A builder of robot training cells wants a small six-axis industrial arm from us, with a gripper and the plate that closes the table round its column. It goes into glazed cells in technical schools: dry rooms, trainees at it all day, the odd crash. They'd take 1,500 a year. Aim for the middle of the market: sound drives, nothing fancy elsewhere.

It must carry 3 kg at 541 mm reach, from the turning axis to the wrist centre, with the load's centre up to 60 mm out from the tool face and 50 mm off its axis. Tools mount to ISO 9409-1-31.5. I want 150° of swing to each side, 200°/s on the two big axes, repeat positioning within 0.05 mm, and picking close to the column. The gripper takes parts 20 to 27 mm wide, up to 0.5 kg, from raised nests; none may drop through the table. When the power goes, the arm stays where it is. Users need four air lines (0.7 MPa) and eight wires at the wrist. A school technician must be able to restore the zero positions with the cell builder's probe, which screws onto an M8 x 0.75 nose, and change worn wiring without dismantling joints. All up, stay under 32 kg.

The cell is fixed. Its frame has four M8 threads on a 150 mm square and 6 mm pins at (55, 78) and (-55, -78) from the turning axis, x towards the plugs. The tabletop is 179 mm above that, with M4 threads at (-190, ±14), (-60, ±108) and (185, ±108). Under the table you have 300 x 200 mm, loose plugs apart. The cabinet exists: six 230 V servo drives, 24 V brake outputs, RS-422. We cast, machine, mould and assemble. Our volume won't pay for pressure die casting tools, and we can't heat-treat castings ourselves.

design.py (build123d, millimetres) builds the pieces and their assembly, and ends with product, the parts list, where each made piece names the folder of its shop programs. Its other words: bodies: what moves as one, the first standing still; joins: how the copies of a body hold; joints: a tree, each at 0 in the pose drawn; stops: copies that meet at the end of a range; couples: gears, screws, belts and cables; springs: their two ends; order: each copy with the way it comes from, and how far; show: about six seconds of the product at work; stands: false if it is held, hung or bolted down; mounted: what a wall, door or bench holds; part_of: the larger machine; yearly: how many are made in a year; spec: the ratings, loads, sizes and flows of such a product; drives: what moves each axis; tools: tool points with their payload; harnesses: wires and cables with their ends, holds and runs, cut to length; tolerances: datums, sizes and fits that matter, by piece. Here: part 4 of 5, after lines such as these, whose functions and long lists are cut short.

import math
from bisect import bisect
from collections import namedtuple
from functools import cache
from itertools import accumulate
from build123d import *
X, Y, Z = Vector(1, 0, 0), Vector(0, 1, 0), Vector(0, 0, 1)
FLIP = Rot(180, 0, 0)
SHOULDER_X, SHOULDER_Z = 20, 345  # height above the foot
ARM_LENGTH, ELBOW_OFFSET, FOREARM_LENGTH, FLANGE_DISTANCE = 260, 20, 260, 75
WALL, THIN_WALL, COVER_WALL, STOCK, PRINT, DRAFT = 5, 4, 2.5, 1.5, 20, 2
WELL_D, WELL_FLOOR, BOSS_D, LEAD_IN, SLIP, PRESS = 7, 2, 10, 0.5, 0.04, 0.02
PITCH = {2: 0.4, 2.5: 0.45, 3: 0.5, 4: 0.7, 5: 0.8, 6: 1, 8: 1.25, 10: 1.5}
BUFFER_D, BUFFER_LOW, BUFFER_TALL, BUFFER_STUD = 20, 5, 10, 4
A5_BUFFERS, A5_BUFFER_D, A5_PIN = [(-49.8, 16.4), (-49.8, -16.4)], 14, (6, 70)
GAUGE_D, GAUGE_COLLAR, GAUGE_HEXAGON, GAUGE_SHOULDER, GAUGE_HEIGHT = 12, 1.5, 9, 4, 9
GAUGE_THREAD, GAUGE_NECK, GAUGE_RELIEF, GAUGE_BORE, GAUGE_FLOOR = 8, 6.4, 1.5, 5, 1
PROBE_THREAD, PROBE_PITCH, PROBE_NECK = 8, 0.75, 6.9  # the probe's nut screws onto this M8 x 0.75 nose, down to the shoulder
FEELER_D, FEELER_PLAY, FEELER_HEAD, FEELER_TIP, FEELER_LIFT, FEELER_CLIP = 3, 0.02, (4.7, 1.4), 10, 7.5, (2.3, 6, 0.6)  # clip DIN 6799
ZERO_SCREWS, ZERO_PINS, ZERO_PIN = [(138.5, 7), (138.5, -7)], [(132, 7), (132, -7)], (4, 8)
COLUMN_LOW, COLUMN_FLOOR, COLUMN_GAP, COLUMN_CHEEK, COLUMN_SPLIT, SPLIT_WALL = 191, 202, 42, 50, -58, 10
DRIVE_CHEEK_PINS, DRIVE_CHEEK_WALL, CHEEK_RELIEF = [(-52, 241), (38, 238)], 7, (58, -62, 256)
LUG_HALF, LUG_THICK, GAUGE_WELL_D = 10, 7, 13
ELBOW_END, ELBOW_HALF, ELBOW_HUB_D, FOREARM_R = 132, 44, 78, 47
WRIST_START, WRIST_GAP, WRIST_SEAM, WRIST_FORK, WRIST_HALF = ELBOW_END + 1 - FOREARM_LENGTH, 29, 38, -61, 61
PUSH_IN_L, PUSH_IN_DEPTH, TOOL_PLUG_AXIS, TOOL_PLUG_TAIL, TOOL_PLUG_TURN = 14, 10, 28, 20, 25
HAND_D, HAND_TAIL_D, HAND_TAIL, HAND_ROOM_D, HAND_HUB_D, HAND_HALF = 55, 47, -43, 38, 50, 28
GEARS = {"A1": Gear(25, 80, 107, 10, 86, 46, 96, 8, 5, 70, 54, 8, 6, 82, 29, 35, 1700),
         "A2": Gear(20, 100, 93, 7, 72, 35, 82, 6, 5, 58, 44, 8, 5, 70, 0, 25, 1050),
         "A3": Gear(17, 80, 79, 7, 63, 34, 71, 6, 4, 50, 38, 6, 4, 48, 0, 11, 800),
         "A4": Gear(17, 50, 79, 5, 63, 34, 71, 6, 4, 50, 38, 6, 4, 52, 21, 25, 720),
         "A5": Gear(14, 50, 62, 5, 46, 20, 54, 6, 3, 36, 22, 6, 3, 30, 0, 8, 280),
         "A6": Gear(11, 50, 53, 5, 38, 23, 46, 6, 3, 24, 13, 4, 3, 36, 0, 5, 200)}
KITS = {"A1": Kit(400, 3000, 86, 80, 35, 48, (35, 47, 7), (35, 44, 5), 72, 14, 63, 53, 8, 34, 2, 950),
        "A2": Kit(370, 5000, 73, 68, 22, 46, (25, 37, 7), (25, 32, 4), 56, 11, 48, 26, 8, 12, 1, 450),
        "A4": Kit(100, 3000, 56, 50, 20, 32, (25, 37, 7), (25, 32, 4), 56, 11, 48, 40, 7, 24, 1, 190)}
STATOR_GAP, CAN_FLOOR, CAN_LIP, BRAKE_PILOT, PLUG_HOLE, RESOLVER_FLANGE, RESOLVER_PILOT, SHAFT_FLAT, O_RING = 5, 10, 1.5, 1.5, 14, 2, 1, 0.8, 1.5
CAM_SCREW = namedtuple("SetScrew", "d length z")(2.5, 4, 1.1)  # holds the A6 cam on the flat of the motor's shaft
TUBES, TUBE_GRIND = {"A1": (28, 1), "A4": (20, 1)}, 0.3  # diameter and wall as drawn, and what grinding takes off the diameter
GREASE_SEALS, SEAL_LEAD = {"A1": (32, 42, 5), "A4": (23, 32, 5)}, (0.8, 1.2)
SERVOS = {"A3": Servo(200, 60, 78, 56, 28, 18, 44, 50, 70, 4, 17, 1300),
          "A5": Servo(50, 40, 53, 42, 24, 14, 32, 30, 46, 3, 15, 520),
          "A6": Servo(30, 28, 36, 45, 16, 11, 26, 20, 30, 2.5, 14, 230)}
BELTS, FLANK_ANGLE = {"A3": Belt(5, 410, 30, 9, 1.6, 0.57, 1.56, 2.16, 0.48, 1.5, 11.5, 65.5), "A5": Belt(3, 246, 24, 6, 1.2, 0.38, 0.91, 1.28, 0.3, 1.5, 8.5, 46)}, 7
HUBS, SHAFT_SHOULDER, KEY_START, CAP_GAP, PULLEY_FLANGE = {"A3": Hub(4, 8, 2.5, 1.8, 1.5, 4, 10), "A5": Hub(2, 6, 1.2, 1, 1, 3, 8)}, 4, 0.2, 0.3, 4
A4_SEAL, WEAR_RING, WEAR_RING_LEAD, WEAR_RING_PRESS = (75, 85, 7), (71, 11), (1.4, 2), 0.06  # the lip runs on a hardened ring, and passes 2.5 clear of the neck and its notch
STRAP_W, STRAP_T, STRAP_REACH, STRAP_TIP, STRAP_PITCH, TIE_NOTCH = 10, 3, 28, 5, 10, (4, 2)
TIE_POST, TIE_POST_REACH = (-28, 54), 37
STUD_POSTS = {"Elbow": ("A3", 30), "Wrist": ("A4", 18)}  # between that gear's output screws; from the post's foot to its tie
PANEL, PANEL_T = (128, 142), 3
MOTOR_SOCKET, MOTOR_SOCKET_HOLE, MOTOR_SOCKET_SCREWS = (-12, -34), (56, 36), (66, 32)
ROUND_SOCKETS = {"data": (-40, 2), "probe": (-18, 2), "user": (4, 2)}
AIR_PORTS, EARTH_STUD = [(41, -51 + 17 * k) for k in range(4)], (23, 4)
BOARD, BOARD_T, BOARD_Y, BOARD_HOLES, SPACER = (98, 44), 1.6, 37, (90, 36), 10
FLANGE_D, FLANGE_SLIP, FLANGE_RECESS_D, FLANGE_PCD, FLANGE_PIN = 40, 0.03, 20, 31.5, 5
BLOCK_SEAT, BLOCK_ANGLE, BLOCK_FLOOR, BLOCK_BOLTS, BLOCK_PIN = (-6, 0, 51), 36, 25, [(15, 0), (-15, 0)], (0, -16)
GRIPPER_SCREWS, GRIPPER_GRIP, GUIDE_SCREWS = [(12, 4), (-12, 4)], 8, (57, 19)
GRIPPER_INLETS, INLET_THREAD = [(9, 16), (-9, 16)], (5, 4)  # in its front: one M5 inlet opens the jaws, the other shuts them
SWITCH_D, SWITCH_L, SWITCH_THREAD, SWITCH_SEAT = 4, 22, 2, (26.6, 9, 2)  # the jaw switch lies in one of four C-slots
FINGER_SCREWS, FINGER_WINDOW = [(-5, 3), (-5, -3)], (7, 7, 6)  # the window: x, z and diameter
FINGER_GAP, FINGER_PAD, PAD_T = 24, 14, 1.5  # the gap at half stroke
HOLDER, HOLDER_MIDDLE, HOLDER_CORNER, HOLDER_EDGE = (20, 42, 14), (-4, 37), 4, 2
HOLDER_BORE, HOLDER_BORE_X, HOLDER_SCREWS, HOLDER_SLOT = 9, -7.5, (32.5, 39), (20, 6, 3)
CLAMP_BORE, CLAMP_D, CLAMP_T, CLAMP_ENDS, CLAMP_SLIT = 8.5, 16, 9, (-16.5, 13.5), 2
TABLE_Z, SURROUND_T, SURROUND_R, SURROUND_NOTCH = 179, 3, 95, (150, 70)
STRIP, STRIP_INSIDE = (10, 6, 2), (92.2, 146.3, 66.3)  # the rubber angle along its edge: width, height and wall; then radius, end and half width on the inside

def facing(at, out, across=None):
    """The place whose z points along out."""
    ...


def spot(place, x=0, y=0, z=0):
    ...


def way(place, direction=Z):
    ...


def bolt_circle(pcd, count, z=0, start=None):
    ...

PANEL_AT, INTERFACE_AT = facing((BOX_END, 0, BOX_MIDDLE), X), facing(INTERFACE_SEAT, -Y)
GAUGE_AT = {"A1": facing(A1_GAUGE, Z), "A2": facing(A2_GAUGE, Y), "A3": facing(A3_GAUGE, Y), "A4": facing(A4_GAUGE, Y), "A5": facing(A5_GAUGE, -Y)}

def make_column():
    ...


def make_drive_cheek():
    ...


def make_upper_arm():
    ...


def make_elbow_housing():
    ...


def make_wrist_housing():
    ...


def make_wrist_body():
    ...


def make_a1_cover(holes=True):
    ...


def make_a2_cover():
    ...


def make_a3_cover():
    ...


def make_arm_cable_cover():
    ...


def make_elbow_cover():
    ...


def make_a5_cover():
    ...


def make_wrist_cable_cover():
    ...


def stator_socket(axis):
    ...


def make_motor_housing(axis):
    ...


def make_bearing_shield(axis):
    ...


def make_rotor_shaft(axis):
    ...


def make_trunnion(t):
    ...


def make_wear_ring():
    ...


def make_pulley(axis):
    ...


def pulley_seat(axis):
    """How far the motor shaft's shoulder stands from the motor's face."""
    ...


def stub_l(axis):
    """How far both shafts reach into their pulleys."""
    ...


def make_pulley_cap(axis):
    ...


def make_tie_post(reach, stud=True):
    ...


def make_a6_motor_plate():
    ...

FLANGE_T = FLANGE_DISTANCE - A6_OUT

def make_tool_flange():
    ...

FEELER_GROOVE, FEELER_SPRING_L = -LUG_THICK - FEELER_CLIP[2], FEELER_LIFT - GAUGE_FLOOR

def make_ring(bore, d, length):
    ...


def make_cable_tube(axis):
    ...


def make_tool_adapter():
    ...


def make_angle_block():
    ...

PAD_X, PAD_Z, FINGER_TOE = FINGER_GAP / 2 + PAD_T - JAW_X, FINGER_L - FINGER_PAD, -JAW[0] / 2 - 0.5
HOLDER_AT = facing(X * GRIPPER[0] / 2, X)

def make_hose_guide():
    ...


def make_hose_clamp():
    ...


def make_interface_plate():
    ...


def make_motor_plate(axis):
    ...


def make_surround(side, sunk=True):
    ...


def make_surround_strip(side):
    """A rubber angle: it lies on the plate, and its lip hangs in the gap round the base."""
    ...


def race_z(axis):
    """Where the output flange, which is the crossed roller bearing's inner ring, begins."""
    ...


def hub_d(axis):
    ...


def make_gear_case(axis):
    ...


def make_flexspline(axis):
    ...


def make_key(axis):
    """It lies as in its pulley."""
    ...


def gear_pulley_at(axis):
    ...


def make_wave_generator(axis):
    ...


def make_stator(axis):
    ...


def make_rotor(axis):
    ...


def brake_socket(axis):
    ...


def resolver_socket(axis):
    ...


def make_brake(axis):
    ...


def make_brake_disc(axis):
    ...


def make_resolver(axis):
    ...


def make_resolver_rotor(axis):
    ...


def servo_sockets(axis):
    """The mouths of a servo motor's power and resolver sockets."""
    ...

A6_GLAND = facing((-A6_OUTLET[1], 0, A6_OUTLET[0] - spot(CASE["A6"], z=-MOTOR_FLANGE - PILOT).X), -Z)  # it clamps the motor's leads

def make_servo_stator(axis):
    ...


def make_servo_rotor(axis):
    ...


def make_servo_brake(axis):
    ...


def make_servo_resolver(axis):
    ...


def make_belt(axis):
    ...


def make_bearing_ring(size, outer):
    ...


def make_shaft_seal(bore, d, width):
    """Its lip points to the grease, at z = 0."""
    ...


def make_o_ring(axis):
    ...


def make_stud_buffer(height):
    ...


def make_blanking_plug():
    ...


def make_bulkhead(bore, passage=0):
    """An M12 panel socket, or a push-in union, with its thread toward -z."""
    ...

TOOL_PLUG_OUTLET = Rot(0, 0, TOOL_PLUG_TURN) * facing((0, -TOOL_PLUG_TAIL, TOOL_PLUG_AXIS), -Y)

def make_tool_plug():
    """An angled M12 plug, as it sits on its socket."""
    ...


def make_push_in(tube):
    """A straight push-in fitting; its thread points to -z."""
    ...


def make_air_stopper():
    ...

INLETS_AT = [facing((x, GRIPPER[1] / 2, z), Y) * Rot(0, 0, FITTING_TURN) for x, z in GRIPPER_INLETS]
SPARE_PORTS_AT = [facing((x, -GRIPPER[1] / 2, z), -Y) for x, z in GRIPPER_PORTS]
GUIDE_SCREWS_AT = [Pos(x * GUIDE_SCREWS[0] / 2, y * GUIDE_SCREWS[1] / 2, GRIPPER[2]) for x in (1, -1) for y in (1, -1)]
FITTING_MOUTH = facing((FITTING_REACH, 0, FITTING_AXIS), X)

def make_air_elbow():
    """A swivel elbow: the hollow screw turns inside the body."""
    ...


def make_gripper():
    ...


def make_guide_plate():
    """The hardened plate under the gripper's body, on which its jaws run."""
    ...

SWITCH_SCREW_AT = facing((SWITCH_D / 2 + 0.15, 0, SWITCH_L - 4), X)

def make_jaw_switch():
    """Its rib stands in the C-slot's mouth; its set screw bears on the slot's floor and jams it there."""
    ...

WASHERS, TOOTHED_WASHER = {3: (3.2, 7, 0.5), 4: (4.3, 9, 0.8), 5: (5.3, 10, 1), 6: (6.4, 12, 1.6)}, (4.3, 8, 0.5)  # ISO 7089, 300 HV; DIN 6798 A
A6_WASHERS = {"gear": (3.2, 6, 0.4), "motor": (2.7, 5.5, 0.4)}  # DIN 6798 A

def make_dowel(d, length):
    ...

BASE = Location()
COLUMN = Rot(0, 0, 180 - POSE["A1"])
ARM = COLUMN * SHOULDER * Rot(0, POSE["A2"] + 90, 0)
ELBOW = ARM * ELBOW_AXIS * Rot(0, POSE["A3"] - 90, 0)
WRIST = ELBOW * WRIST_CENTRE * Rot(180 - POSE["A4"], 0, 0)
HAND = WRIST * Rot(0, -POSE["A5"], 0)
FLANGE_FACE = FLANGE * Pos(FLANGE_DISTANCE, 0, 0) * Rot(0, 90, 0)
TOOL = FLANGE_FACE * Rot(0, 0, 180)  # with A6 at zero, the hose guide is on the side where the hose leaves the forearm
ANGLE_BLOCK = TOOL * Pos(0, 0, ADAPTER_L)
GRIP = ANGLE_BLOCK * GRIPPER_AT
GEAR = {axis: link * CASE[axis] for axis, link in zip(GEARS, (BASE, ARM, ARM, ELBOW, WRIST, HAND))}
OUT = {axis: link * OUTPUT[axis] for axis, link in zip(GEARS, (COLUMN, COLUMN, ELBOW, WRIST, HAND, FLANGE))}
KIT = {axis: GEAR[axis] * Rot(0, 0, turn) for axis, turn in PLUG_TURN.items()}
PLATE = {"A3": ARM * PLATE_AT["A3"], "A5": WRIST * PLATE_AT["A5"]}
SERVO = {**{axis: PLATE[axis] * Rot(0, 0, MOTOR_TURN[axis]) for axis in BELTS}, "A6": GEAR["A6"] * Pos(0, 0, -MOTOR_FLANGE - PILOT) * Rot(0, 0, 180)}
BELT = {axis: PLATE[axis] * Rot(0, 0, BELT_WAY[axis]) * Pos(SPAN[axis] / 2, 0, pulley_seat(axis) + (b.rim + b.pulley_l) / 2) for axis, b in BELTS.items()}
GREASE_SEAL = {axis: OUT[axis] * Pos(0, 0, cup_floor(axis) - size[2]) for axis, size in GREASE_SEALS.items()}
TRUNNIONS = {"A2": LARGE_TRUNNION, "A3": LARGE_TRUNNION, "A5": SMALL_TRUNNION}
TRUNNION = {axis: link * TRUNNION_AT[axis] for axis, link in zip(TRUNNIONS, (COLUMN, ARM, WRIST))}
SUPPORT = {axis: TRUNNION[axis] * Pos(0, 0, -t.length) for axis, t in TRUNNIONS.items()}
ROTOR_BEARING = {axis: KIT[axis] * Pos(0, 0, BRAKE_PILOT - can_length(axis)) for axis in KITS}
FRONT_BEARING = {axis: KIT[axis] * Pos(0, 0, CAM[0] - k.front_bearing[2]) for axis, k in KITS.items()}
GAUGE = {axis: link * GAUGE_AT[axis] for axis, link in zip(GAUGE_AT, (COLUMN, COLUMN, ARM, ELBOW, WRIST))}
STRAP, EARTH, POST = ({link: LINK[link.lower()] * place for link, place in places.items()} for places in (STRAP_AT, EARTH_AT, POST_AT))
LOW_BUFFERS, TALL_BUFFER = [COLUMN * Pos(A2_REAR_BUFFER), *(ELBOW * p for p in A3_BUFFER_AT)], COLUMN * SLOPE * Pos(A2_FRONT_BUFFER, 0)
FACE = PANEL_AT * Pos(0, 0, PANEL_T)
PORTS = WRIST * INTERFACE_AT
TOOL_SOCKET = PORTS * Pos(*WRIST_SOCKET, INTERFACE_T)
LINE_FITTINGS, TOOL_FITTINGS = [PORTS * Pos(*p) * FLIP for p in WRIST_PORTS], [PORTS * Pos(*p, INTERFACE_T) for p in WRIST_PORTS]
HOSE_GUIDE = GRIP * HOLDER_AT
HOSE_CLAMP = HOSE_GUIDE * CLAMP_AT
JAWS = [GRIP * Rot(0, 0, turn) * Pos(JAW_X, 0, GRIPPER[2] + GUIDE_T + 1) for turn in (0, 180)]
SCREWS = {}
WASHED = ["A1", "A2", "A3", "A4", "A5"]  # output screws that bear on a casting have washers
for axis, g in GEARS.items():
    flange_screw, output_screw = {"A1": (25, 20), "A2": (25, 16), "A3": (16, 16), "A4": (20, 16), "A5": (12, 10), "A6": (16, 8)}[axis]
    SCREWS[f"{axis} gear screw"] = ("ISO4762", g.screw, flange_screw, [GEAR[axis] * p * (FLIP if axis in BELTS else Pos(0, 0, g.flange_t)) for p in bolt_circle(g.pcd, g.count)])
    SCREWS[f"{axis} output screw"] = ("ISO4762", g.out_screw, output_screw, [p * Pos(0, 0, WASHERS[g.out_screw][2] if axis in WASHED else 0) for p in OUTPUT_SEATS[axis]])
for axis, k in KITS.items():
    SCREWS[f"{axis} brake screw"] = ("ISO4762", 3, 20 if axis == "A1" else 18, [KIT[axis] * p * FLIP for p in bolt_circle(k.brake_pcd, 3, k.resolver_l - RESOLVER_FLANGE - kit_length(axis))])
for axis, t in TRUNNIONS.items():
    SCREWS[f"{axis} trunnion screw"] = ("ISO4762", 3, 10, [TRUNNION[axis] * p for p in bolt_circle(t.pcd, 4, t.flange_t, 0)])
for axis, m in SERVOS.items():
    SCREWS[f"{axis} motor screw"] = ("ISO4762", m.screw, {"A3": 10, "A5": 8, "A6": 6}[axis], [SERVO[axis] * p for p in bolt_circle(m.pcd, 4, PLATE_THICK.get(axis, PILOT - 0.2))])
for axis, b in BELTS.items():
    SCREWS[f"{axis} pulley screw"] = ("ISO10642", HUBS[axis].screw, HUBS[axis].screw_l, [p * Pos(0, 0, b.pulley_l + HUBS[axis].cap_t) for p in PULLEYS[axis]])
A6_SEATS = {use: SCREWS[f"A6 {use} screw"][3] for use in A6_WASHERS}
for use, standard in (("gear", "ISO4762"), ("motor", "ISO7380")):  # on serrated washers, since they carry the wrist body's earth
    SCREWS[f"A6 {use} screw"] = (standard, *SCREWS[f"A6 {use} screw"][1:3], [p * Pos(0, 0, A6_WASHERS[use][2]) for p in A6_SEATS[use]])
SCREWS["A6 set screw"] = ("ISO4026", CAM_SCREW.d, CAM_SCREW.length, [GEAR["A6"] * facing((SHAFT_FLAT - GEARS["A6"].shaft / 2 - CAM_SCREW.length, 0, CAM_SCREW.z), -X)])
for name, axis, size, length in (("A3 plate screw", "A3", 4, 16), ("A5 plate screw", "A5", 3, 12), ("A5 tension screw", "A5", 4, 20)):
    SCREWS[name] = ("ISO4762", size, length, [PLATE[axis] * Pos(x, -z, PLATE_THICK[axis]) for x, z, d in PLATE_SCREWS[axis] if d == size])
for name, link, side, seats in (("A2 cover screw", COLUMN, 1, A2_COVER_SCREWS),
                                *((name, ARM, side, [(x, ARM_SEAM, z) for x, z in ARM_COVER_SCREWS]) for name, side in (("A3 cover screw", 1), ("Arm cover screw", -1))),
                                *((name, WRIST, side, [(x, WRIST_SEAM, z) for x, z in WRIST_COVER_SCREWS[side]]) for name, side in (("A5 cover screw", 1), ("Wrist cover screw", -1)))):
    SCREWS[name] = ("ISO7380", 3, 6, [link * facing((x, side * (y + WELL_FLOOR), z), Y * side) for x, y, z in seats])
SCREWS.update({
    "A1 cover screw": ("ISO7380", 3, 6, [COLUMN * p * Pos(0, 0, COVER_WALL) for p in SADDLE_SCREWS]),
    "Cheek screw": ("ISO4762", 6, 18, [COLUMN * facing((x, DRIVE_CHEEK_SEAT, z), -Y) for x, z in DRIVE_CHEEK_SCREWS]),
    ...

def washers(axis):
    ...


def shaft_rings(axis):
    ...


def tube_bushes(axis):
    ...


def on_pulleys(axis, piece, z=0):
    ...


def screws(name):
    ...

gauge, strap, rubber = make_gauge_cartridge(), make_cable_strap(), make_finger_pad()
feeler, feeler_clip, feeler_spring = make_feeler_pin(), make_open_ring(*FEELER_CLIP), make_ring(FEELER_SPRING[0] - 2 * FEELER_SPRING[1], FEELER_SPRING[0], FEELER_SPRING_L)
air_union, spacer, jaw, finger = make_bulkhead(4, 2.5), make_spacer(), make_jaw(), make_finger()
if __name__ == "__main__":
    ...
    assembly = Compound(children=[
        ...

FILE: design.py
        *screws("Earth screw"),  # Earth screw
        GEAR["A1"] * make_gear_case("A1"),  # A1 gear-1
        OUT["A1"] * make_flexspline("A1"),  # A1 flexspline-1
        KIT["A1"] * make_wave_generator("A1"),  # A1 wave generator-1
        *screws("A1 gear screw"),  # A1 gear screw
        *screws("A1 output screw"),  # A1 output screw
        *washers("A1"),  # A1 output washer
        KIT["A1"] * make_motor_housing("A1"),  # A1 motor housing-1
        KIT["A1"] * make_stator("A1"),  # A1 stator-1
        KIT["A1"] * make_rotor("A1"),  # A1 rotor-1
        KIT["A1"] * make_rotor_shaft("A1"),  # A1 rotor shaft-1
        KIT["A1"] * make_brake("A1"),  # A1 brake-1
        KIT["A1"] * make_brake_disc("A1"),  # A1 brake disc-1
        KIT["A1"] * make_resolver("A1"),  # A1 resolver-1
        KIT["A1"] * make_resolver_rotor("A1"),  # A1 resolver rotor-1
        KIT["A1"] * make_cable_tube("A1"),  # A1 cable tube-1
        GREASE_SEAL["A1"] * make_shaft_seal(*GREASE_SEALS["A1"]),  # A1 grease seal-1
        *tube_bushes("A1"),  # A1 tube bush
        KIT["A1"] * Pos(0, 0, -0.4 * O_RING) * make_o_ring("A1"),  # A1 sealing ring-1
        ROTOR_BEARING["A1"] * make_bearing_ring(KITS["A1"].bearing, True),  # A1 rotor bearing outer-1
        ROTOR_BEARING["A1"] * make_bearing_ring(KITS["A1"].bearing, False),  # A1 rotor bearing inner-1
        KIT["A1"] * make_bearing_shield("A1"),  # A1 bearing shield-1
        FRONT_BEARING["A1"] * make_bearing_ring(KITS["A1"].front_bearing, True),  # A1 front bearing outer-1
        FRONT_BEARING["A1"] * make_bearing_ring(KITS["A1"].front_bearing, False),  # A1 front bearing inner-1
        *shaft_rings("A1"),  # A1 retaining ring
        *screws("A1 brake screw"),  # A1 brake screw
        COLUMN * make_column(),  # Column-1
        COLUMN * make_drive_cheek(),  # Drive cheek-1
        COLUMN * make_a1_cover(),  # A1 cover-1
        COLUMN * make_a2_cover(),  # A2 cover-1
        *[COLUMN * facing((x, COLUMN_SPLIT - 6, z), Y) * make_dowel(5, 12) for x, z in DRIVE_CHEEK_PINS],  # Cheek dowel
        *screws("Cheek screw"),  # Cheek screw
        *screws("A1 cover screw"),  # A1 cover screw
        *screws("A2 cover screw"),  # A2 cover screw
        GEAR["A2"] * make_gear_case("A2"),  # A2 gear-1
        OUT["A2"] * make_flexspline("A2"),  # A2 flexspline-1
        KIT["A2"] * make_wave_generator("A2"),  # A2 wave generator-1
        *screws("A2 gear screw"),  # A2 gear screw
        *screws("A2 output screw"),  # A2 output screw
        *washers("A2"),  # A2 output washer
        KIT["A2"] * make_motor_housing("A2"),  # A2 motor housing-1
        KIT["A2"] * make_stator("A2"),  # A2 stator-1
        KIT["A2"] * make_rotor("A2"),  # A2 rotor-1
        KIT["A2"] * make_rotor_shaft("A2"),  # A2 rotor shaft-1
        KIT["A2"] * make_brake("A2"),  # A2 brake-1
        KIT["A2"] * make_brake_disc("A2"),  # A2 brake disc-1
        KIT["A2"] * make_resolver("A2"),  # A2 resolver-1
        KIT["A2"] * make_resolver_rotor("A2"),  # A2 resolver rotor-1
        KIT["A2"] * Pos(0, 0, -0.4 * O_RING) * make_o_ring("A2"),  # A2 sealing ring-1
        ROTOR_BEARING["A2"] * make_bearing_ring(KITS["A2"].bearing, True),  # A2 rotor bearing outer-1
        ROTOR_BEARING["A2"] * make_bearing_ring(KITS["A2"].bearing, False),  # A2 rotor bearing inner-1
        KIT["A2"] * make_bearing_shield("A2"),  # A2 bearing shield-1
        FRONT_BEARING["A2"] * make_bearing_ring(KITS["A2"].front_bearing, True),  # A2 front bearing outer-1
        FRONT_BEARING["A2"] * make_bearing_ring(KITS["A2"].front_bearing, False),  # A2 front bearing inner-1
        *shaft_rings("A2"),  # A2 retaining ring
        *screws("A2 brake screw"),  # A2 brake screw
        TRUNNION["A2"] * make_trunnion(TRUNNIONS["A2"]),  # A2 trunnion-1
        SUPPORT["A2"] * make_bearing_ring(TRUNNIONS["A2"].bearing, True),  # A2 support bearing outer-1
        SUPPORT["A2"] * make_bearing_ring(TRUNNIONS["A2"].bearing, False),  # A2 support bearing inner-1
        *screws("A2 trunnion screw"),  # A2 trunnion screw
        ARM * make_upper_arm(),  # Upper arm-1
        ARM * make_a3_cover(),  # A3 cover-1
        ARM * make_arm_cable_cover(),  # Arm cable cover-1
        *screws("A3 cover screw"),  # A3 cover screw
        *screws("Arm cover screw"),  # Arm cover screw
        GEAR["A3"] * make_gear_case("A3"),  # A3 gear-1
        OUT["A3"] * make_flexspline("A3"),  # A3 flexspline-1
        GEAR["A3"] * make_wave_generator("A3"),  # A3 wave generator-1
        *screws("A3 gear screw"),  # A3 gear screw
        *screws("A3 output screw"),  # A3 output screw
        *washers("A3"),  # A3 output washer
        SERVO["A3"] * make_servo_stator("A3"),  # A3 stator-1
        SERVO["A3"] * make_servo_rotor("A3"),  # A3 rotor-1
        SERVO["A3"] * make_servo_brake("A3"),  # A3 brake-1
        SERVO["A3"] * make_servo_resolver("A3"),  # A3 resolver-1
        *screws("A3 motor screw"),  # A3 motor screw
        PLATE["A3"] * make_motor_plate("A3"),  # A3 motor plate-1
        *on_pulleys("A3", make_pulley("A3")),  # A3 pulley
        *on_pulleys("A3", make_key("A3")),  # A3 key
        *on_pulleys("A3", make_pulley_cap("A3"), BELTS["A3"].pulley_l),  # A3 pulley cap
        BELT["A3"] * make_belt("A3"),  # A3 belt-1
        *screws("A3 plate screw"),  # A3 plate screw
        *screws("A3 pulley screw"),  # A3 pulley screw
        TRUNNION["A3"] * make_trunnion(TRUNNIONS["A3"]),  # A3 trunnion-1
        SUPPORT["A3"] * make_bearing_ring(TRUNNIONS["A3"].bearing, True),  # A3 support bearing outer-1
        SUPPORT["A3"] * make_bearing_ring(TRUNNIONS["A3"].bearing, False),  # A3 support bearing inner-1
        *screws("A3 trunnion screw"),  # A3 trunnion screw
        ELBOW * make_elbow_housing(),  # Elbow housing-1
        ELBOW * facing((ELBOW_END - A4_SEAL[2], 0, ELBOW_OFFSET), X) * make_shaft_seal(*A4_SEAL),  # A4 shaft seal-1
        ELBOW * make_elbow_cover(),  # Elbow cover-1
        *screws("Elbow cover screw"),  # Elbow cover screw
        GEAR["A4"] * make_gear_case("A4"),  # A4 gear-1
        OUT["A4"] * make_flexspline("A4"),  # A4 flexspline-1
        KIT["A4"] * make_wave_generator("A4"),  # A4 wave generator-1
        *screws("A4 gear screw"),  # A4 gear screw
        *screws("A4 output screw"),  # A4 output screw
        *washers("A4"),  # A4 output washer
        KIT["A4"] * make_motor_housing("A4"),  # A4 motor housing-1
        KIT["A4"] * make_stator("A4"),  # A4 stator-1
        KIT["A4"] * make_rotor("A4"),  # A4 rotor-1
        KIT["A4"] * make_rotor_shaft("A4"),  # A4 rotor shaft-1
        KIT["A4"] * make_brake("A4"),  # A4 brake-1
        KIT["A4"] * make_brake_disc("A4"),  # A4 brake disc-1
        KIT["A4"] * make_resolver("A4"),  # A4 resolver-1
        KIT["A4"] * make_resolver_rotor("A4"),  # A4 resolver rotor-1
        KIT["A4"] * make_cable_tube("A4"),  # A4 cable tube-1
        GREASE_SEAL["A4"] * make_shaft_seal(*GREASE_SEALS["A4"]),  # A4 grease seal-1
        *tube_bushes("A4"),  # A4 tube bush
        KIT["A4"] * Pos(0, 0, -0.4 * O_RING) * make_o_ring("A4"),  # A4 sealing ring-1
        ROTOR_BEARING["A4"] * make_bearing_ring(KITS["A4"].bearing, True),  # A4 rotor bearing outer-1
        ROTOR_BEARING["A4"] * make_bearing_ring(KITS["A4"].bearing, False),  # A4 rotor bearing inner-1
        KIT["A4"] * make_bearing_shield("A4"),  # A4 bearing shield-1
        FRONT_BEARING["A4"] * make_bearing_ring(KITS["A4"].front_bearing, True),  # A4 front bearing outer-1
        FRONT_BEARING["A4"] * make_bearing_ring(KITS["A4"].front_bearing, False),  # A4 front bearing inner-1
        *shaft_rings("A4"),  # A4 retaining ring
        *screws("A4 brake screw"),  # A4 brake screw
        WRIST * make_wrist_housing(),  # Wrist housing-1
        WRIST * facing(X * (WRIST_START - WEAR_RING[1]), X) * make_wear_ring(),  # A4 wear ring-1
        WRIST * make_a5_cover(),  # A5 cover-1
        WRIST * make_wrist_cable_cover(),  # Wrist cable cover-1
        WRIST * facing(X * WRIST_FORK, X) * make_blanking_plug(),  # Blanking plug-1
        PORTS * make_interface_plate(),  # Interface plate-1
        TOOL_SOCKET * make_bulkhead(8),  # Wrist socket-1
        TOOL_SOCKET * make_tool_plug(),  # Tool plug-1
        *[place * make_push_in(3) for place in LINE_FITTINGS],  # Line fitting
        *[place * make_push_in(4) for place in TOOL_FITTINGS],  # Tool fitting
        *[place * Pos(0, 0, PUSH_IN_L) * make_air_stopper() for place in TOOL_FITTINGS[2:]],  # Air stopper
        *screws("A5 cover screw"),  # A5 cover screw
        *screws("Wrist cover screw"),  # Wrist cover screw
        *screws("Interface screw"),  # Interface screw
        GEAR["A5"] * make_gear_case("A5"),  # A5 gear-1
        OUT["A5"] * make_flexspline("A5"),  # A5 flexspline-1
        GEAR["A5"] * make_wave_generator("A5"),  # A5 wave generator-1
        *screws("A5 gear screw"),  # A5 gear screw
        *screws("A5 output screw"),  # A5 output screw
        *washers("A5"),  # A5 output washer
        SERVO["A5"] * make_servo_stator("A5"),  # A5 stator-1
        SERVO["A5"] * make_servo_rotor("A5"),  # A5 rotor-1
        SERVO["A5"] * make_servo_brake("A5"),  # A5 brake-1
        SERVO["A5"] * make_servo_resolver("A5"),  # A5 resolver-1
        *screws("A5 motor screw"),  # A5 motor screw
        PLATE["A5"] * make_motor_plate("A5"),  # A5 motor plate-1
        *on_pulleys("A5", make_pulley("A5")),  # A5 pulley
        *on_pulleys("A5", make_key("A5")),  # A5 key
        *on_pulleys("A5", make_pulley_cap("A5"), BELTS["A5"].pulley_l),  # A5 pulley cap
        BELT["A5"] * make_belt("A5"),  # A5 belt-1
        *screws("A5 plate screw"),  # A5 plate screw
        *screws("A5 pulley screw"),  # A5 pulley screw
        *screws("A5 tension screw"),  # A5 tension screw
        TRUNNION["A5"] * make_trunnion(TRUNNIONS["A5"]),  # A5 trunnion-1
        SUPPORT["A5"] * make_bearing_ring(TRUNNIONS["A5"].bearing, True),  # A5 support bearing outer-1
        SUPPORT["A5"] * make_bearing_ring(TRUNNIONS["A5"].bearing, False),  # A5 support bearing inner-1
        *screws("A5 trunnion screw"),  # A5 trunnion screw
        HAND * make_wrist_body(),  # Wrist body-1
        GEAR["A6"] * make_a6_motor_plate(),  # A6 motor plate-1
        GEAR["A6"] * Pos(0, 0, -0.4 * O_RING) * make_o_ring("A6"),  # A6 sealing ring-1
        GEAR["A6"] * make_gear_case("A6"),  # A6 gear-1
        OUT["A6"] * make_flexspline("A6"),  # A6 flexspline-1
        GEAR["A6"] * Rot(0, 0, 180) * make_wave_generator("A6"),  # A6 wave generator-1
        *screws("A6 set screw"),  # A6 set screw
        *screws("A6 gear screw"),  # A6 gear screw
        *screws("A6 output screw"),  # A6 output screw
        SERVO["A6"] * make_servo_stator("A6"),  # A6 stator-1
        SERVO["A6"] * make_servo_rotor("A6"),  # A6 rotor-1
        SERVO["A6"] * make_servo_brake("A6"),  # A6 brake-1
        SERVO["A6"] * make_servo_resolver("A6"),  # A6 resolver-1
        *screws("A6 motor screw"),  # A6 motor screw
        *[place * make_ring(*A6_WASHERS["motor"]) for place in A6_SEATS["motor"]],  # A6 motor washer
        *[place * make_ring(*A6_WASHERS["gear"]) for place in A6_SEATS["gear"]],  # A6 gear washer
        FLANGE_FACE * Pos(0, 0, -FLANGE_T) * make_tool_flange(),  # Tool flange-1
        *[place * gauge for place in GAUGE.values()],  # Gauge cartridge
        *[place * feeler for place in GAUGE.values()],  # Feeler pin
        *[place * Pos(0, 0, GAUGE_FLOOR) * feeler_spring for place in GAUGE.values()],  # Feeler spring
        *[place * Pos(0, 0, FEELER_GROOVE) * feeler_clip for place in GAUGE.values()],  # Feeler clip
        *[place * make_stud_buffer(BUFFER_LOW) for place in LOW_BUFFERS],  # Low buffer
        TALL_BUFFER * make_stud_buffer(BUFFER_TALL),  # Tall buffer-1
        *[WRIST * facing((x, -A5_PIN[1] / 2, z), Y) * make_dowel(*A5_PIN) for x, z in A5_BUFFERS],  # A5 buffer pin
        *[WRIST * facing((x, -HAND_HALF, z), Y) * make_ring(A5_PIN[0] - 0.1, A5_BUFFER_D, 2 * HAND_HALF) for x, z in A5_BUFFERS],  # A5 buffer
        *[place * make_ring(*TOOTHED_WASHER) for place in EARTH.values()],  # Bonding washer
        *screws("Bonding screw"),  # Bonding screw
        SCREWS["Post screw"][3][0] * Pos(0, 0, -WALL) * FLIP * make_tie_post(TIE_POST_REACH, False),  # Tie post-1
        *screws("Post screw"),  # Post screw
        *[place * strap for place in STRAP.values()],  # Cable bracket
        POST["Elbow"] * make_tie_post(STUD_POSTS["Elbow"][1]),  # Elbow tie post-1
        POST["Wrist"] * make_tie_post(STUD_POSTS["Wrist"][1]),  # Wrist tie post-1
        TOOL * make_tool_adapter(),  # Tool adapter-1
        *[place * Pos(0, 0, -6) * make_dowel(FLANGE_PIN, 12) for place in (FLANGE_FACE * Pos(FLANGE_PCD / 2, 0), ANGLE_BLOCK * Pos(*BLOCK_PIN))],  # Tool dowel
        *screws("Adapter screw"),  # Adapter screw
        ANGLE_BLOCK * make_angle_block(),  # Angle block-1
        GRIP * make_gripper(),  # Gripper-1
        GRIP * make_guide_plate(),  # Gripper guide plate-1
        *[place * jaw for place in JAWS],  # Gripper jaw
        *[place * finger for place in JAWS],  # Finger
        *[place * facing((PAD_X, 0, PAD_Z + FINGER_PAD / 2), -X) * rubber for place in JAWS],  # Finger pad
        GRIP * Pos(SWITCH_SEAT) * make_jaw_switch(),  # Jaw switch-1
        *screws("Switch screw"),  # Switch screw
        HOSE_GUIDE * make_hose_guide(),  # Hose guide-1
        HOSE_CLAMP * make_hose_clamp(),  # Hose clamp-1
        *[GRIP * place * make_air_elbow() for place in INLETS_AT],  # Air elbow
        *screws("Block screw"),  # Block screw
        *screws("Tool screw"),  # Tool screw
        *screws("Gripper screw"),  # Gripper screw
        *screws("Clip screw"),  # Clip screw
        *screws("Block bolt"),  # Block bolt
        *screws("Guide plate screw"),  # Guide plate screw
        *screws("Port plug"),  # Port plug
        *screws("Hose guide screw"),  # Hose guide screw
        *screws("Clamp screw"),  # Clamp screw
        *screws("Pinch screw"),  # Pinch screw
        *screws("Finger screw"),  # Finger screw
        Pos(0, 0, TABLE_Z) * make_surround(1),  # Far surround-1
        Pos(0, 0, TABLE_Z) * make_surround(-1),  # Near surround-1
        Pos(0, 0, TABLE_Z + SURROUND_T) * make_surround_strip(1),  # Far strip-1
        Pos(0, 0, TABLE_Z + SURROUND_T) * make_surround_strip(-1),  # Near strip-1
        *screws("Surround screw"),  # Surround screw
    ])

# Rails, all from the controller, whose two-channel stop circuit takes the torque off the drives and drops the brakes:
#   motor socket: 230 V three-phase from one servo drive an axis (A1 2.8 A, A2 2.5 A, A3 1.6 A, A4 0.9 A, A5 0.6 A, A6 0.4 A; three times that at peak), 24 V 0.3 A from one output a brake, and PE
#   PE goes to the stud on the base, to a bonding screw on bare metal in column, upper arm, elbow housing and wrist housing, and to each motor
#   the A6 motor's PE earths the wrist body and the A6 gear: its plate is tinned, the body's nose is left free of paint, and the ten screws that clamp them sit on serrated washers
#   data socket: 24 V 0.1 A and RS-422 to the fused resolver board; its J1 to J6 excite and read the resolvers and earth their screens, J8 reads the zeroing probe
#   user socket: 24 V 2 A and six signals, pin for pin to the M12 socket on the wrist; the jaw switch takes its supply there and reports open on IN1 and shut on IN2
#   air unions: four lines of 0.7 MPa, each to a port of its own on the wrist. The cell's 5/2 valve opens the jaws through line 1 and shuts them through line 2; lines 3 and 4 are stoppered

MOTOR_AMPS = {"A1": 2.8, "A2": 2.5, "A3": 1.6, "A4": 0.9, "A5": 0.6, "A6": 0.4}
MOTOR_CORES = [("U", "brown"), ("V", "black"), ("W", "grey"), ("PE", "green-yellow"), ("BRAKE+", "red"), ("BRAKE-", "blue")]
SLEEVE = "axis number on a sleeve"
COLOURS = ["white", "brown", "green", "yellow", "grey", "pink", "blue", "red"]
BOND = "0.75 mm2 PTFE flex green-yellow"
USER_NETS = ["USER_IN1", "USER_24V", "USER_IN2", "USER_OUT1", "USER_OUT2", "USER_IN3", "USER_0V", "USER_IN4"]


def resolver_nets(n):
    """The seven poles of a resolver's plugs: three twisted pairs and the drain wire of their screen."""
    return [f"{pair}_{leg}" for pair in (f"EXC{(n + 2) // 3}", f"SIN{n}", f"COS{n}") for leg in "PN"] + ["SCREEN"]


def end(on, by, place, **more):
    return {"on": on, "by": by, "at": place.position, "out": way(place), "row": way(place, X), **more}


def tie(bracket, link, at, along):
    return {"tie": bracket, "at": spot(link, *at), "along": way(link, along)}


def breakout(link, at, along):
    return {"at": spot(link, *at), "along": way(link, along)}


def via(link, *points):
    return [spot(link, *p) for p in points]


def behind(p):
    return FACE * Pos(*p, -10) * FLIP


def earth_ring(link):
    k, place = list(EARTH).index(link) + 1, EARTH[link]
    return {"on": f"Bonding screw-{k}", "by": "ring M4", "at": spot(place, z=TOOTHED_WASHER[2]), "out": way(place, X), "row": way(place)}


def drive_ends(axis, **more):
    if axis in KITS:
        plugs = [("m", "stator", "Micro-Fit 2x2", stator_socket(axis)), ("b", "brake", "JST PH 2", brake_socket(axis)), ("r", "resolver", "JST GH 7", resolver_socket(axis))]
    else:
        plugs = zip("mr", ("stator", "stator"), ("Micro-Fit 2x3", "JST GH 7"), servo_sockets(axis))
    return {axis + use: end(f"{axis} {on}-1", by, {**KIT, **SERVO}[axis] * place, keyed=SLEEVE, **more) for use, on, by, place in plugs}


def motor_poles(axis):
    return [f"{axis}b.{c - 3}" if c > 3 and axis in KITS else f"{axis}m.{c + 1}" for c in range(6)]


def poles(plug, group=0, count=6):
    return [f"{plug}.{count * group + k + 1}" for k in range(count)]


def motor_wires(axis, starts, ends):
    return [[core if core == "PE" else f"{axis}_{core}", start, stop, f"AWG{26 if c > 3 else 22 if MOTOR_AMPS[axis] > 2 else 24} PTFE flex {colour}", 0.3 if c > 3 else MOTOR_AMPS[axis] * (c < 3)]
            for c, ((core, colour), start, stop) in enumerate(zip(MOTOR_CORES, starts, ends))]


def user_wires(start, stop):
    return [[net, f"{start}.{k + 1}", f"{stop}.{k + 1}", f"AWG24 PTFE flex {COLOURS[k]}", 2 if net.endswith("V") else 0.2] for k, net in enumerate(USER_NETS)]


def resolver_cable(n, start, stop, groups=(0, 0)):
    return {"kind": "7x0.05 screened twisted-pair robot cable", "d": 2.4, "from": start, "to": stop,
            "cores": [[net, *(str(7 * group + k + 1) for group in groups), COLOURS[k], 0.03] for k, net in enumerate(resolver_nets(n))]}


def hose(k, start, stop):
    """Between its 4 mm ports each line is 3 x 0.5 tube, which bears the joints' twist and bends."""
    return {"kind": f"PU hose 3 mm, line {k}", "d": 3, "from": start, "to": stop}


def plug_pairs(pairs, body, other, turn=Location(), **more):
    return {name: {"body": body, "by": by, "at": place.position, "out": way(place * turn), "row": way(place, X), "mates": f"{other}.{name}", **more} for name, (by, place) in pairs.items()}


# The wiring parts under the arm's cable cover and under the wrist's. In the joints it runs loose and greased, and is tied with each axis at mid-travel
ARM_PAIRS = {"xm": ("Micro-Fit 2x10", ARM * facing((-45, -66, 146), -Z)), "xr": ("DF11 2x11", ARM * facing((8, -62, 146), -Z, Y)),
             "xu": ("Micro-Fit 2x4", ARM * facing((-3, -66, 146), -Z, Y)), "xa": ("fitting", ARM * facing((-18, -62, 146), (0, 0.3, -1)))}
WRIST_PAIRS = {"ym": ("Micro-Fit 2x3", WRIST * facing((-91, -27, 31), (-0.5, 0.87, 0), Z)), "yr": ("DF11 2x4", WRIST * facing((-101, -35, 25), (-0.7, 0.7, 0), Z))}
LINES, FOREARM_AXES = range(1, 5), ["A4", "A5", "A6"]

ARM_HARNESS = {
    "name": "Arm", "after": "@connector plate",  # it is drawn up from the base with bare contacts, and gets its housings in the arm
    "ends": {**drive_ends("A1"), **drive_ends("A2"), **drive_ends("A3", after="A3 motor screw-1"), **plug_pairs(ARM_PAIRS, "upper arm", "Forearm", fitted_in_place=True),
             **{f"J{n}": {"board": "Resolver board-1", "ref": f"J{n}", "keyed": SLEEVE} for n in range(1, 7)},
             "power": end("Motor socket-1", "lead", behind(MOTOR_SOCKET), pins={str(6 * a + c + 1): spot(behind(MOTOR_SOCKET), 8 * a - 20, 4.5 * c - 11.25) for a in range(6) for c in range(6)}
                          | {"37": spot(behind(MOTOR_SOCKET), -25)}),
             "column_earth": earth_ring("column"), "arm_earth": earth_ring("arm"),
             "user": end("User socket-1", "solder", behind(ROUND_SOCKETS["user"]), pitch=1.2),
             **{f"air{k}": end(f"Air union-{k}", "fitting", behind(p)) for k, p in zip(LINES, AIR_PORTS)}},
    "holds": {"fan": breakout(BASE, (78, 0, 60), (0.8, 0, 1)), "board": breakout(BASE, (88, -4, 96), (0.4, 0, 1)), "a1": breakout(BASE, (56, 42, 74), (-0.7, 0.3, 0.6)),
              "base": tie("Cable bracket-4", STRAP["base"], (STRAP_REACH, 0, 13), X), "column": tie("Cable bracket-1", COLUMN, (SHOULDER_X, 66, 274), (0.2, 0, 1)),
              "hub": tie("Tie post-1", ARM, (-16, 4, 54), (-0.2, -0.65, 0.75)), "a2": breakout(ARM, (16, -6, 68), (0.7, 0, -0.7)), "flare": breakout(ARM, (-21, -36, 92), (0, -0.65, 0.75))},
    "runs": [["fan", 105, "power"], ["fan", 125, "user"], *(["fan", 135, f"air{k}"] for k in LINES), ["fan", 40, "board"], *(["board", 62 + 6 * abs(n - 3.5), f"J{n}"] for n in range(1, 7)),
             ["fan", 75, *via(BASE, (88, 18, 70), (74, 36, 68)), "a1"], ["a1", 55, "A1m"], ["a1", 40, "A1b"], ["a1", 36, "A1r"],
             ["base", 55, "fan"], ["column", 75, "column_earth"],
             ["base", 345, *via(BASE, (10, 0, 42), (0, 0, 76), (0, 0, 135), (0, 0, 200)), *via(COLUMN, (-1, 6, 226), (4, 32, 238), (13, 61, 250)), "column"],
             ["column", 176, *via(COLUMN, (24, 69, 305), (22, 61, 334), (20, 42, 346)), *via(ARM, (-3, 24, 16), (-11, 19, 36)), "hub"],
             ["hub", 60, *via(ARM, (-12, -8, 72), (4, -8, 76)), "a2"], ["a2", 40, "A2m"], ["a2", 46, "A2b"], ["a2", 54, "A2r"],
             *(["hub", 50, *via(ARM, (-12, 2, 74)), f"A3{use}"] for use in "mr"),
             ["hub", 55, "flare"], *(["flare", length, pair] for pair, length in zip(ARM_PAIRS, (66, 71, 66, 63))), ["flare", 145, *via(ARM, (-32, -52, 120), (-36, -54, 180)), "arm_earth"]],
    "wires": [*(wire for a, axis in enumerate(GEARS) for wire in motor_wires(axis, poles("power", a), poles("xm", a - 3) if axis in FOREARM_AXES else motor_poles(axis))),
              ["PE", "power.37", "column_earth.1", BOND], ["PE", "column_earth.1", "arm_earth.1", BOND], ["PE", "arm_earth.1", "xm.19", BOND], *user_wires("user", "xu")],
    "cables": [*(resolver_cable(n, f"J{n}", f"A{n}r") for n in (1, 2, 3)), *(resolver_cable(n, f"J{n}", "xr", (0, n - 4)) for n in (4, 5, 6)), *(hose(k, f"air{k}", "xa") for k in LINES)]}

FOREARM_HARNESS = {
    "name": "Forearm", "after": "Bonding screw-4",
    "ends": {**drive_ends("A4"), **drive_ends("A5"), **plug_pairs(ARM_PAIRS, "upper arm", "Arm", FLIP), **plug_pairs(WRIST_PAIRS, "forearm", "A6 leads"),
             "elbow_earth": earth_ring("elbow"), "wrist_earth": earth_ring("wrist"),
             "io": end("Wrist socket-1", "solder", TOOL_SOCKET * Pos(0, 0, -10) * FLIP, pitch=1.2),
             **{f"air{k}": end(f"Line fitting-{k}", "fitting", place * Pos(0, 0, PUSH_IN_L)) for k, place in zip(LINES, LINE_FITTINGS)}},
    "holds": {"arm": tie("Cable bracket-2", STRAP["arm"], (STRAP_REACH, 0, 11), -X), "elbow": tie("Elbow tie post-1", ELBOW, (-11, -9, -15), (-0.45, 0.6, -0.65)),
              "a4": breakout(ELBOW, (20, -13, -33), (0.7, -0.6, 0.4)), "wrist": tie("Wrist tie post-1", WRIST, (-117, 11, -17), (0.45, 0.35, -0.82)),
              "a5": breakout(WRIST, (-114, -16, 2), Z), "ports": breakout(WRIST, (-97, 19, -29), X)},
    "runs": [*([pair, length, "arm"] for pair, length in zip(ARM_PAIRS, (56, 52, 42, 48))), ["elbow", 68, *via(ELBOW, (-17, 2, -27), (-4, 10, -31)), "elbow_earth"],
             ["arm", 154, *via(ARM, (-8, -70, 222), (-3, -62, 250), (0, -44, 262)), *via(ELBOW, (0, -24, 4)), "elbow"],
             ["elbow", 89, *via(ELBOW, (-18, 3, -26), (-10, 16, -33), (6, 12, -38)), "a4"], ["a4", 57, *via(ELBOW, (45, -21, -23)), "A4m"], ["a4", 42, "A4b"], ["a4", 33, "A4r"],
             ["elbow", 312, *via(ELBOW, (-22, 10, -27), (-37, 24, -15), (-49, 21, 6), (-46, 6, 20), (-24, 0, 22), (28, 0, 20), (75, 0, 20), (120, 0, 20)), *via(WRIST, (-127, 3, -4)), "wrist"],
             ["wrist", 29, "ports"], *(["ports", length, f"air{k}"] for k, length in zip(LINES, (25, 34, 26, 35))), ["wrist", 45, *via(WRIST, (-104, 12, -30)), "io"],
             ["wrist", 78, *via(WRIST, (-115, 2, -33), (-116, -15, -18)), "a5"], *(["a5", 70, *via(WRIST, (-110, -10, 28), (-98, -2, 37)), f"A5{use}"] for use in "mr"),
             ["a5", 44, "ym"], ["a5", 34, "yr"], ["a5", 100, *via(WRIST, (-110, -26, 26), (-92, -43, 31), (-68, -44, 25)), "wrist_earth"]],
    "wires": [*(wire for a, axis in enumerate(FOREARM_AXES) for wire in motor_wires(axis, poles("xm", a), poles("ym") if axis == "A6" else motor_poles(axis))),
              ["PE", "xm.19", "elbow_earth.1", BOND], ["PE", "elbow_earth.1", "wrist_earth.1", BOND], *user_wires("xu", "io")],
    "cables": [*(resolver_cable(4 + k, "xr", stop, (k, 0)) for k, stop in enumerate(("A4r", "A5r", "yr"))), *(hose(k, "xa", f"air{k}") for k in LINES)]}

A6_LEADS = {
    "name": "A6 leads", "after": "@A6 drive",  # under the cover they lie in one loose turn round the A5 axis
    "ends": {"motor": end("A6 stator-1", "mould", SERVO["A6"] * A6_GLAND), **plug_pairs(WRIST_PAIRS, "forearm", "Forearm", FLIP, fitted_in_place=True)},
    "holds": {"cheek": tie("Cable bracket-3", STRAP["wrist"], (STRAP_REACH, 0, 6.5), X)},
    "runs": [["motor", 220, *via(WRIST, (-12, -36, 6), (-11, -47, -17), (12, -50, -8), (21, -53, 0), (22, -54, 23), (-13, -51, 2), (-30, -49, 15), (-48, -48, 6)), "cheek"],
             ["cheek", 27, "ym"], ["cheek", 30, "yr"]],
    "wires": motor_wires("A6", poles("motor"), poles("ym")), "cables": [resolver_cable(6, "motor", "yr", (1, 0))]}


def board_lead(socket, ref, pins, length):
    """pins: the socket's pin for each net, in the order of the board's plug."""
    return {"name": f"{socket.title()} lead", "after": "Board screw-1", "holds": {}, "runs": [{"via": ["socket", length, "board"], "cover": "twisted"}],
            "ends": {"socket": end(f"{socket.title()} socket-1", "solder", behind(ROUND_SOCKETS[socket]), pitch=1.2), "board": {"board": "Resolver board-1", "ref": ref}},
            "wires": [[net, f"socket.{pin}", f"board.{k + 1}", f"AWG26 PTFE {COLOURS[k]}", 0.3] for k, (net, pin) in enumerate(pins.items())]}


GRIPPER_HOSE = {
    "name": "Gripper hose", "after": "Tool plug-1",
    "ends": {"plug": end("Wrist socket-1", "M12 8", TOOL_SOCKET * TOOL_PLUG_OUTLET, drawn="Tool plug-1"), "switch": end("Jaw switch-1", "mould", GRIP * Pos(SWITCH_SEAT) * FLIP),
             **{f"port{k}": end(f"Tool fitting-{k}", "fitting", place * Pos(0, 0, PUSH_IN_L)) for k, place in enumerate(TOOL_FITTINGS[:2], 1)},
             **{f"inlet{k}": end(f"Air elbow-{k}", "fitting", GRIP * place * FITTING_MOUTH) for k, place in enumerate(INLETS_AT, 1)}},
    "holds": {"wrist": breakout(WRIST, (-75, -47, -62), (0.9, -0.35, -1)), "clamp": {"by": "Hose clamp-1", "at": spot(HOSE_CLAMP, z=CLAMP_T / 2), "along": -way(HOSE_CLAMP)},
              "guide": breakout(HOSE_CLAMP, (0, 0, -HOLDER[1] - 1), -Z)},
    "runs": [["plug", 18, "wrist"], ["port1", 53, *via(WRIST, (-81, -44, -38)), "wrist"], ["port2", 52, *via(WRIST, (-76, -44, -38)), "wrist"],
             {"via": ["wrist", 420, *via(COLUMN, (262, -60, 495), (288, -66, 435), (318, -66, 380), (358, -60, 330), (402, -42, 305), (428, -5, 322), (415, 28, 355)), "clamp"], "cover": "braid"},
             ["clamp", 48, "guide"], ["guide", 48, *via(GRIP, (34, 0, -12)), "switch"],
             ["guide", 62, *via(GRIP, (31, 7, -6)), "inlet1"], ["guide", 84, *via(GRIP, (34, 4, -11), (18, 19, -11)), "inlet2"]],
    "cables": [{"kind": "4x0.08 robot cable", "d": 2.6, "from": "plug", "to": "switch",
                "cores": [[net, str(USER_NETS.index(net) + 1), str(k), colour, 0.05] for k, (net, colour) in enumerate((("USER_24V", "brown"), ("USER_IN2", "white"), ("USER_0V", "blue"), ("USER_IN1", "black")), 1)]},
               *({"kind": f"black PU hose 4 mm, {use}", "d": 4, "from": f"port{k}", "to": f"inlet{k}"} for k, use in enumerate(("opening", "closing"), 1))]}

HARNESSES = [
    ARM_HARNESS, FOREARM_HARNESS, A6_LEADS, GRIPPER_HOSE,
    board_lead("data", "J7", {"+24V": 7, "GND": 5, "TX_P": 1, "TX_N": 2, "RX_P": 3, "RX_N": 4}, 70),  # M12 Y-coded, IEC 61076-2-113: the screened pairs are 1-2 and 3-4, the power contacts 5 to 8
    board_lead("probe", "J8", {"+3V3": 1, "PROBE_A": 2, "GND": 3, "PROBE_B": 4}, 55),
    {"name": "Earth lead", "after": "Board screw-1", "holds": {}, "runs": [["socket", 50, "stud"]], "wires": [["PE", "socket.1", "stud.1", "1.5 mm2 green-yellow"]],
     "ends": {"socket": end("Motor socket-1", "lead", behind(MOTOR_SOCKET) * Pos(25, 0)), "stud": {"on": "Earth screw-1", "by": "ring M4", "at": spot(PANEL_AT, *EARTH_STUD), "out": -Z, "row": -X}}}]


# ======== Pieces, bodies, joints and order of assembly

def copies(*names):
    """All copies of each screw named, and the one copy of any other piece."""
    return [f"{name}-{k + 1}" for name in names for k in range(len(SCREWS[name][3]) if name in SCREWS else 1)]


def of(axis, *names):
    return copies(*(f"{axis} {name}" for name in names))


def numbered(name, count):
    return [f"{name}-{k + 1}" for k in range(count)]


def made(material, finish, *names):
    return {name: {"folder": name.lower().replace(" ", "_"), "material": material, "finish": finish} for name in names}


def unit(name, grams, finish="steel", material="steel", threads=()):
    return {"bought": name, "grams": round(grams, 0 if grams > 1 else 2), "finish": finish, "material": material, **({"threads": list(threads)} if threads else {})}


def thread(d, place, length, male=False):
    return {"male": male, "d": d, "pitch": PITCH.get(d, 1), "from": spot(place), "to": spot(place, z=-length)}


WHITE, DARK = "#f1f0ea", "#3a3b3a"
GRIPPER_NAME = "pneumatic parallel gripper with 20 mm cylinder and magnet piston, 6 mm a jaw, 140 N at 6 bar"
PIECES = {
    **made("aluminium A356", "#52595d paint", "Base"),
    **made("aluminium A356", f"{WHITE} paint", "Column", "Drive cheek", "Upper arm", "Elbow housing", "Wrist housing"),
    **made("aluminium A356", f"{DARK} paint", "Wrist body"),
    **made("PC-ABS", f"{WHITE} plastic", "A1 cover", "A2 cover", "A3 cover", "Arm cable cover", "Elbow cover", "A5 cover", "Wrist cable cover"),
    **made("aluminium 6061-T6", "aluminium", "A1 motor housing", "A2 motor housing", "A4 motor housing", "A1 bearing shield", "A2 bearing shield", "A4 bearing shield", "A6 motor plate", "A3 pulley", "A5 pulley", "A3 pulley cap", "A5 pulley cap", "Finger", "Interface plate"),
    **made("aluminium 6061-T6", "black anodised", "Tool adapter", "Angle block", "Hose clamp"),
    **made("acetal (POM)", "#f0904a plastic", "Hose guide"),
    **made("steel DC01", "#b4b8b6 paint", "Far surround", "Near surround"),
    **made("steel C45", "blackened steel", "A1 rotor shaft", "A2 rotor shaft", "A4 rotor shaft", "A2 trunnion", "A5 trunnion"),
    **made("stainless steel 303", "stainless steel", "Tool flange", "Gauge cartridge", "Feeler pin"),
    **made("stainless steel 304", "stainless steel", "A1 cable tube", "A4 cable tube", "Feeler spring"),
    **made("TPE", "black rubber", "Stop buffer"),  # thermoplastic polyurethane, 95 Shore A
    **made("rubber NBR", "black rubber", "Finger pad"),
    **made("steel DC01", "zinc steel", "A3 motor plate", "A5 motor plate", "Connector plate", "Floor plate"),
    **made("mild steel S235", "zinc steel", "Cable bracket", "Zero block"),
    **made("alloy steel 42CrMo4", "zinc steel", "Stop block"),  # quenched and tempered bar, 650 MPa at yield
    **made("free-cutting steel 11SMnPb30", "zinc steel", "Tie post", "Elbow tie post", "Wrist tie post"),
    **made("bearing steel 100Cr6", "blackened steel", "A4 wear ring"),
    **made("FR4", "green plastic", "Resolver board"),
    **{name: {"bought": f"{standard} M{d}x{length}"} for name, (standard, d, length, _) in SCREWS.items()},
    **{f"{name} dowel": {"bought": "ISO2338 5x12"} for name in ("Cheek", "Tool")}, "Zero block dowel": {"bought": "ISO2338 {}x{}".format(*ZERO_PIN)}, "A5 buffer pin": {"bought": "ISO2338 {}x{}".format(*A5_PIN)}, "Earth nut": {"bought": "ISO4032 M4"},
    **{f"{axis} output washer": {"bought": f"ISO7089 M{GEARS[axis].out_screw}"} for axis in WASHED}, "Feeler clip": {"bought": f"DIN6799 {FEELER_CLIP[0]}"},
    "Bonding washer": unit("serrated lock washer DIN 6798 A 4.3", 0.15, "zinc steel"),
    **{f"A6 {use} washer": unit(f"serrated lock washer DIN 6798 A {size[0]}", 0.06, "zinc steel") for use, size in A6_WASHERS.items()},
    "Stop dowel": unit("pull dowel DIN 7979 D 5x12", 1.5),  # once they are drawn, the stop slides out under the zero block
    **{f"{axis} key": unit(f"parallel key DIN 6885 A {h.key}x{h.key}x{h.key_l}", h.key ** 2 * h.key_l / 140) for axis, h in HUBS.items()},
    **{f"{axis} sealing ring": {"bought": f"ORING {GEARS[axis].spigot_d}x{O_RING}"} for axis in (*KITS, "A6")},
    "A4 shaft seal": unit("radial shaft seal {}x{}x{}".format(*A4_SEAL), 18, "black rubber", "rubber NBR"),
    **{f"{axis} grease seal": unit("springless radial shaft seal {}x{}x{}".format(*size), size[0] / 8, "black rubber", "rubber FKM") for axis, size in GREASE_SEALS.items()},
    **{f"{name} buffer": unit(f"polyurethane stop buffer {BUFFER_D}x{height}, 95 Shore A, with M4 stud", 3 + height / 2, "#e9e6da plastic", "TPE", [thread(4, BASE, BUFFER_STUD, True)]) for name, height in (("Low", BUFFER_LOW), ("Tall", BUFFER_TALL))},
    "A5 buffer": unit(f"polyurethane tube spring {A5_BUFFER_D}x{A5_PIN[0]}x{2 * HAND_HALF}, 90 Shore A", 8, "black rubber", "TPE"),
    "Blanking plug": unit("ribbed blanking plug for a 48 mm hole", 4, f"{WHITE} plastic", "TPE"),
    **{f"{side} strip": unit("pair of rubber angle strips {}x{}x{}, 380 mm long".format(*STRIP), 13, "black rubber", "rubber NBR") for side in ("Far", "Near")},
    "Motor socket": unit("industrial bulkhead connector, 36 poles and PE, 400 V 10 A", 140, "dark grey paint", "zinc"),
    "Data socket": unit("M12 panel socket, Y-coded, 8 poles", 15, "nickel", "brass", [thread(12, BASE, 9, True)]),
    "Probe socket": unit("M12 panel socket, A-coded, 4 poles", 15, "nickel", "brass", [thread(12, BASE, 9, True)]),
    "User socket": unit("M12 panel socket, A-coded, 8 poles, 24 V 2 A", 15, "nickel", "brass", [thread(12, BASE, 9, True)]),
    "Air union": unit("push-in bulkhead union M12x1 for 4 mm tube outside and 3 mm inside", 14, "nickel", "brass", [thread(12, BASE, 9, True)]),
    "Spacer": unit("hexagon spacer M3x10, male and female", 2, "brass", "brass", [thread(3, BASE, PANEL_T, True), thread(3, Pos(0, 0, SPACER), 7)]),
    "Wrist socket": unit("M12 panel connector, A-coded, 8 poles, 24 V 2 A", 15, "nickel", "brass", [thread(12, BASE, 9, True), thread(12, Pos(0, 0, 13), 9, True)]),
    "Tool plug": unit("M12 cable connector, angled, A-coded, 8 poles", 12, "black plastic", "PA6-GF30", [thread(12, Pos(0, 0, 13), 7)]),
    **{f"{use} fitting": unit(f"straight push-in fitting M5 for {tube} mm tube, with inside hexagon and sealing ring", 3, "nickel", "brass", [thread(INLET_THREAD[0], BASE, INLET_THREAD[1] - LEAD_IN, True)])
       for use, tube in (("Line", 3), ("Tool", 4))},
    "Air stopper": unit("blanking plug for a 4 mm push-in fitting", 0.3, "black plastic", "PA6"),
    "Air elbow": unit("push-in swivel elbow M5 for 4 mm tube, with sealing ring", 6, "nickel", "brass", [thread(INLET_THREAD[0], BASE, INLET_THREAD[1] - LEAD_IN, True)]),
    "Gripper": unit(GRIPPER_NAME, 170, f"{DARK} paint", "aluminium",
                    [*(thread(3, p, 6.5) for p in (*GUIDE_SCREWS_AT, *(HOLDER_AT * Pos(0, y) for y in HOLDER_SCREWS))), *(thread(4, Pos(*p) * FLIP, 10) for p in GRIPPER_SCREWS),
                     *(thread(INLET_THREAD[0], p, INLET_THREAD[1] + 1) for p in INLETS_AT + SPARE_PORTS_AT)]),
    "Gripper guide plate": unit(GRIPPER_NAME, 46, "stainless steel"),
    "Gripper jaw": unit(GRIPPER_NAME, 18, threads=[thread(3, Pos(*p), 7) for p in FINGER_SCREWS]),
    "Jaw switch": unit("magnetic switch for a 4 mm C-slot, two switching points, 24 V PNP", 1, "black plastic", "PA6", [thread(SWITCH_THREAD, SWITCH_SCREW_AT, SWITCH_D)])}
PIECES["A3 trunnion"] = PIECES["A2 trunnion"]
PIECES["Surround screw"]["hosted"] = True
PIECES["Gauge cartridge"]["threads"] = [thread(GAUGE_THREAD, Pos(0, 0, -GAUGE_RELIEF), LUG_THICK - GAUGE_RELIEF, True),
                                        {**thread(PROBE_THREAD, Pos(0, 0, GAUGE_HEIGHT), GAUGE_HEIGHT - GAUGE_SHOULDER - GAUGE_RELIEF, True), "pitch": PROBE_PITCH}]
for name, axes in (("Column", ["A1", "A2"]), ("Upper arm", ["A3"]), ("Elbow housing", ["A4"]), ("Wrist housing", ["A5"])):
    PIECES[name]["threads"] = [thread(GAUGE_THREAD, GAUGE_AT[axis], LUG_THICK) for axis in axes]
for axis, g in GEARS.items():
    name = f"strain wave reducer size {g.size}, {g.ratio}:1, with crossed roller bearing and " + ("hollow shaft with seal seat" if g.bore else "keyed input shaft" if axis in BELTS else "motor hub")
    PIECES[f"{axis} gear"] = unit(name, 0.64 * g.grams, "blackened steel")
    PIECES[f"{axis} flexspline"] = unit(name, (0.27 if g.size > 11 else 0.2) * g.grams, threads=[thread(g.out_screw, p, g.length - race_z(axis)) for p in bolt_circle(g.out_pcd, g.out_count, g.length, 0)])
    PIECES[f"{axis} wave generator"] = unit(name, (0.09 if g.size > 11 else 0.16) * g.grams, threads=[thread(CAM_SCREW.d, facing((hub_d(axis) / 2, 0, CAM_SCREW.z), X), (hub_d(axis) - g.shaft) / 2)] * (axis == "A6"))
for axis, k in KITS.items():
    motor, brake, resolver = f"frameless servo motor {k.stator_d}x{k.stator_l}, 230 V {k.watts} W at {k.rpm} rpm", f"spring-applied brake {k.brake_nm} N m, 24 V 7 W", f"frameless resolver {k.resolver_d}x{k.resolver_l}"
    PIECES.update({f"{axis} stator": unit(motor, 0.8 * k.grams, "copper"), f"{axis} rotor": unit(motor, 0.2 * k.grams),
                   f"{axis} brake": unit(brake, 130 * k.brake_nm, "blackened steel"), f"{axis} brake disc": unit(brake, 15 * k.brake_nm),
                   f"{axis} resolver": unit(resolver, k.resolver_d), f"{axis} resolver rotor": unit(resolver, 12),
                   f"{axis} retaining ring": {**unit(f"flat wire snap ring for a {GEARS[axis].shaft} mm shaft", GEARS[axis].shaft / 20, "blackened steel", "spring steel"), "flexible": True}})
for axis, m in SERVOS.items():
    name = f"AC servo motor {m.square} mm, 230 V {m.watts} W, with 24 V brake and resolver" + (", keyed and tapped shaft" if axis in BELTS else ", shaft seal, bare flange, its leads backward in a clamping gland")
    PIECES.update({f"{axis} stator": unit(name, 0.5 * m.grams, "black paint", threads=[thread(m.screw, p, 8) for p in bolt_circle(m.pcd, 4)]), f"{axis} rotor": unit(name, 0.2 * m.grams),
                   f"{axis} brake": unit(name, 0.23 * m.grams), f"{axis} resolver": unit(name, 0.07 * m.grams, "black plastic")})
for axis, (d, _) in TUBES.items():
    PIECES[f"{axis} tube bush"] = unit(f"polyurethane push-on end bush for {d} mm tube, 55 Shore D", 1, "black plastic", "TPE")
for axis, b in BELTS.items():
    PIECES[f"{axis} belt"] = unit(f"toothed belt HTD {b.length}-{b.pitch}M-{b.width}", b.length * b.width / 280, "black rubber", "rubber CR")
    for name, place in (("rotor", Pos(0, 0, pulley_seat(axis))), ("wave generator", gear_pulley_at(axis))):
        PIECES[f"{axis} {name}"]["threads"] = [thread(HUBS[axis].screw, place * Pos(0, 0, stub_l(axis)), HUBS[axis].screw_l - 1)]
BEARINGS = {(25, 32, 4): (6705, 7), (35, 44, 5): (6707, 15), (25, 37, 7): (6805, 22), (30, 42, 7): (6806, 26), (35, 47, 7): (6807, 30), (50, 65, 7): (6810, 52)}
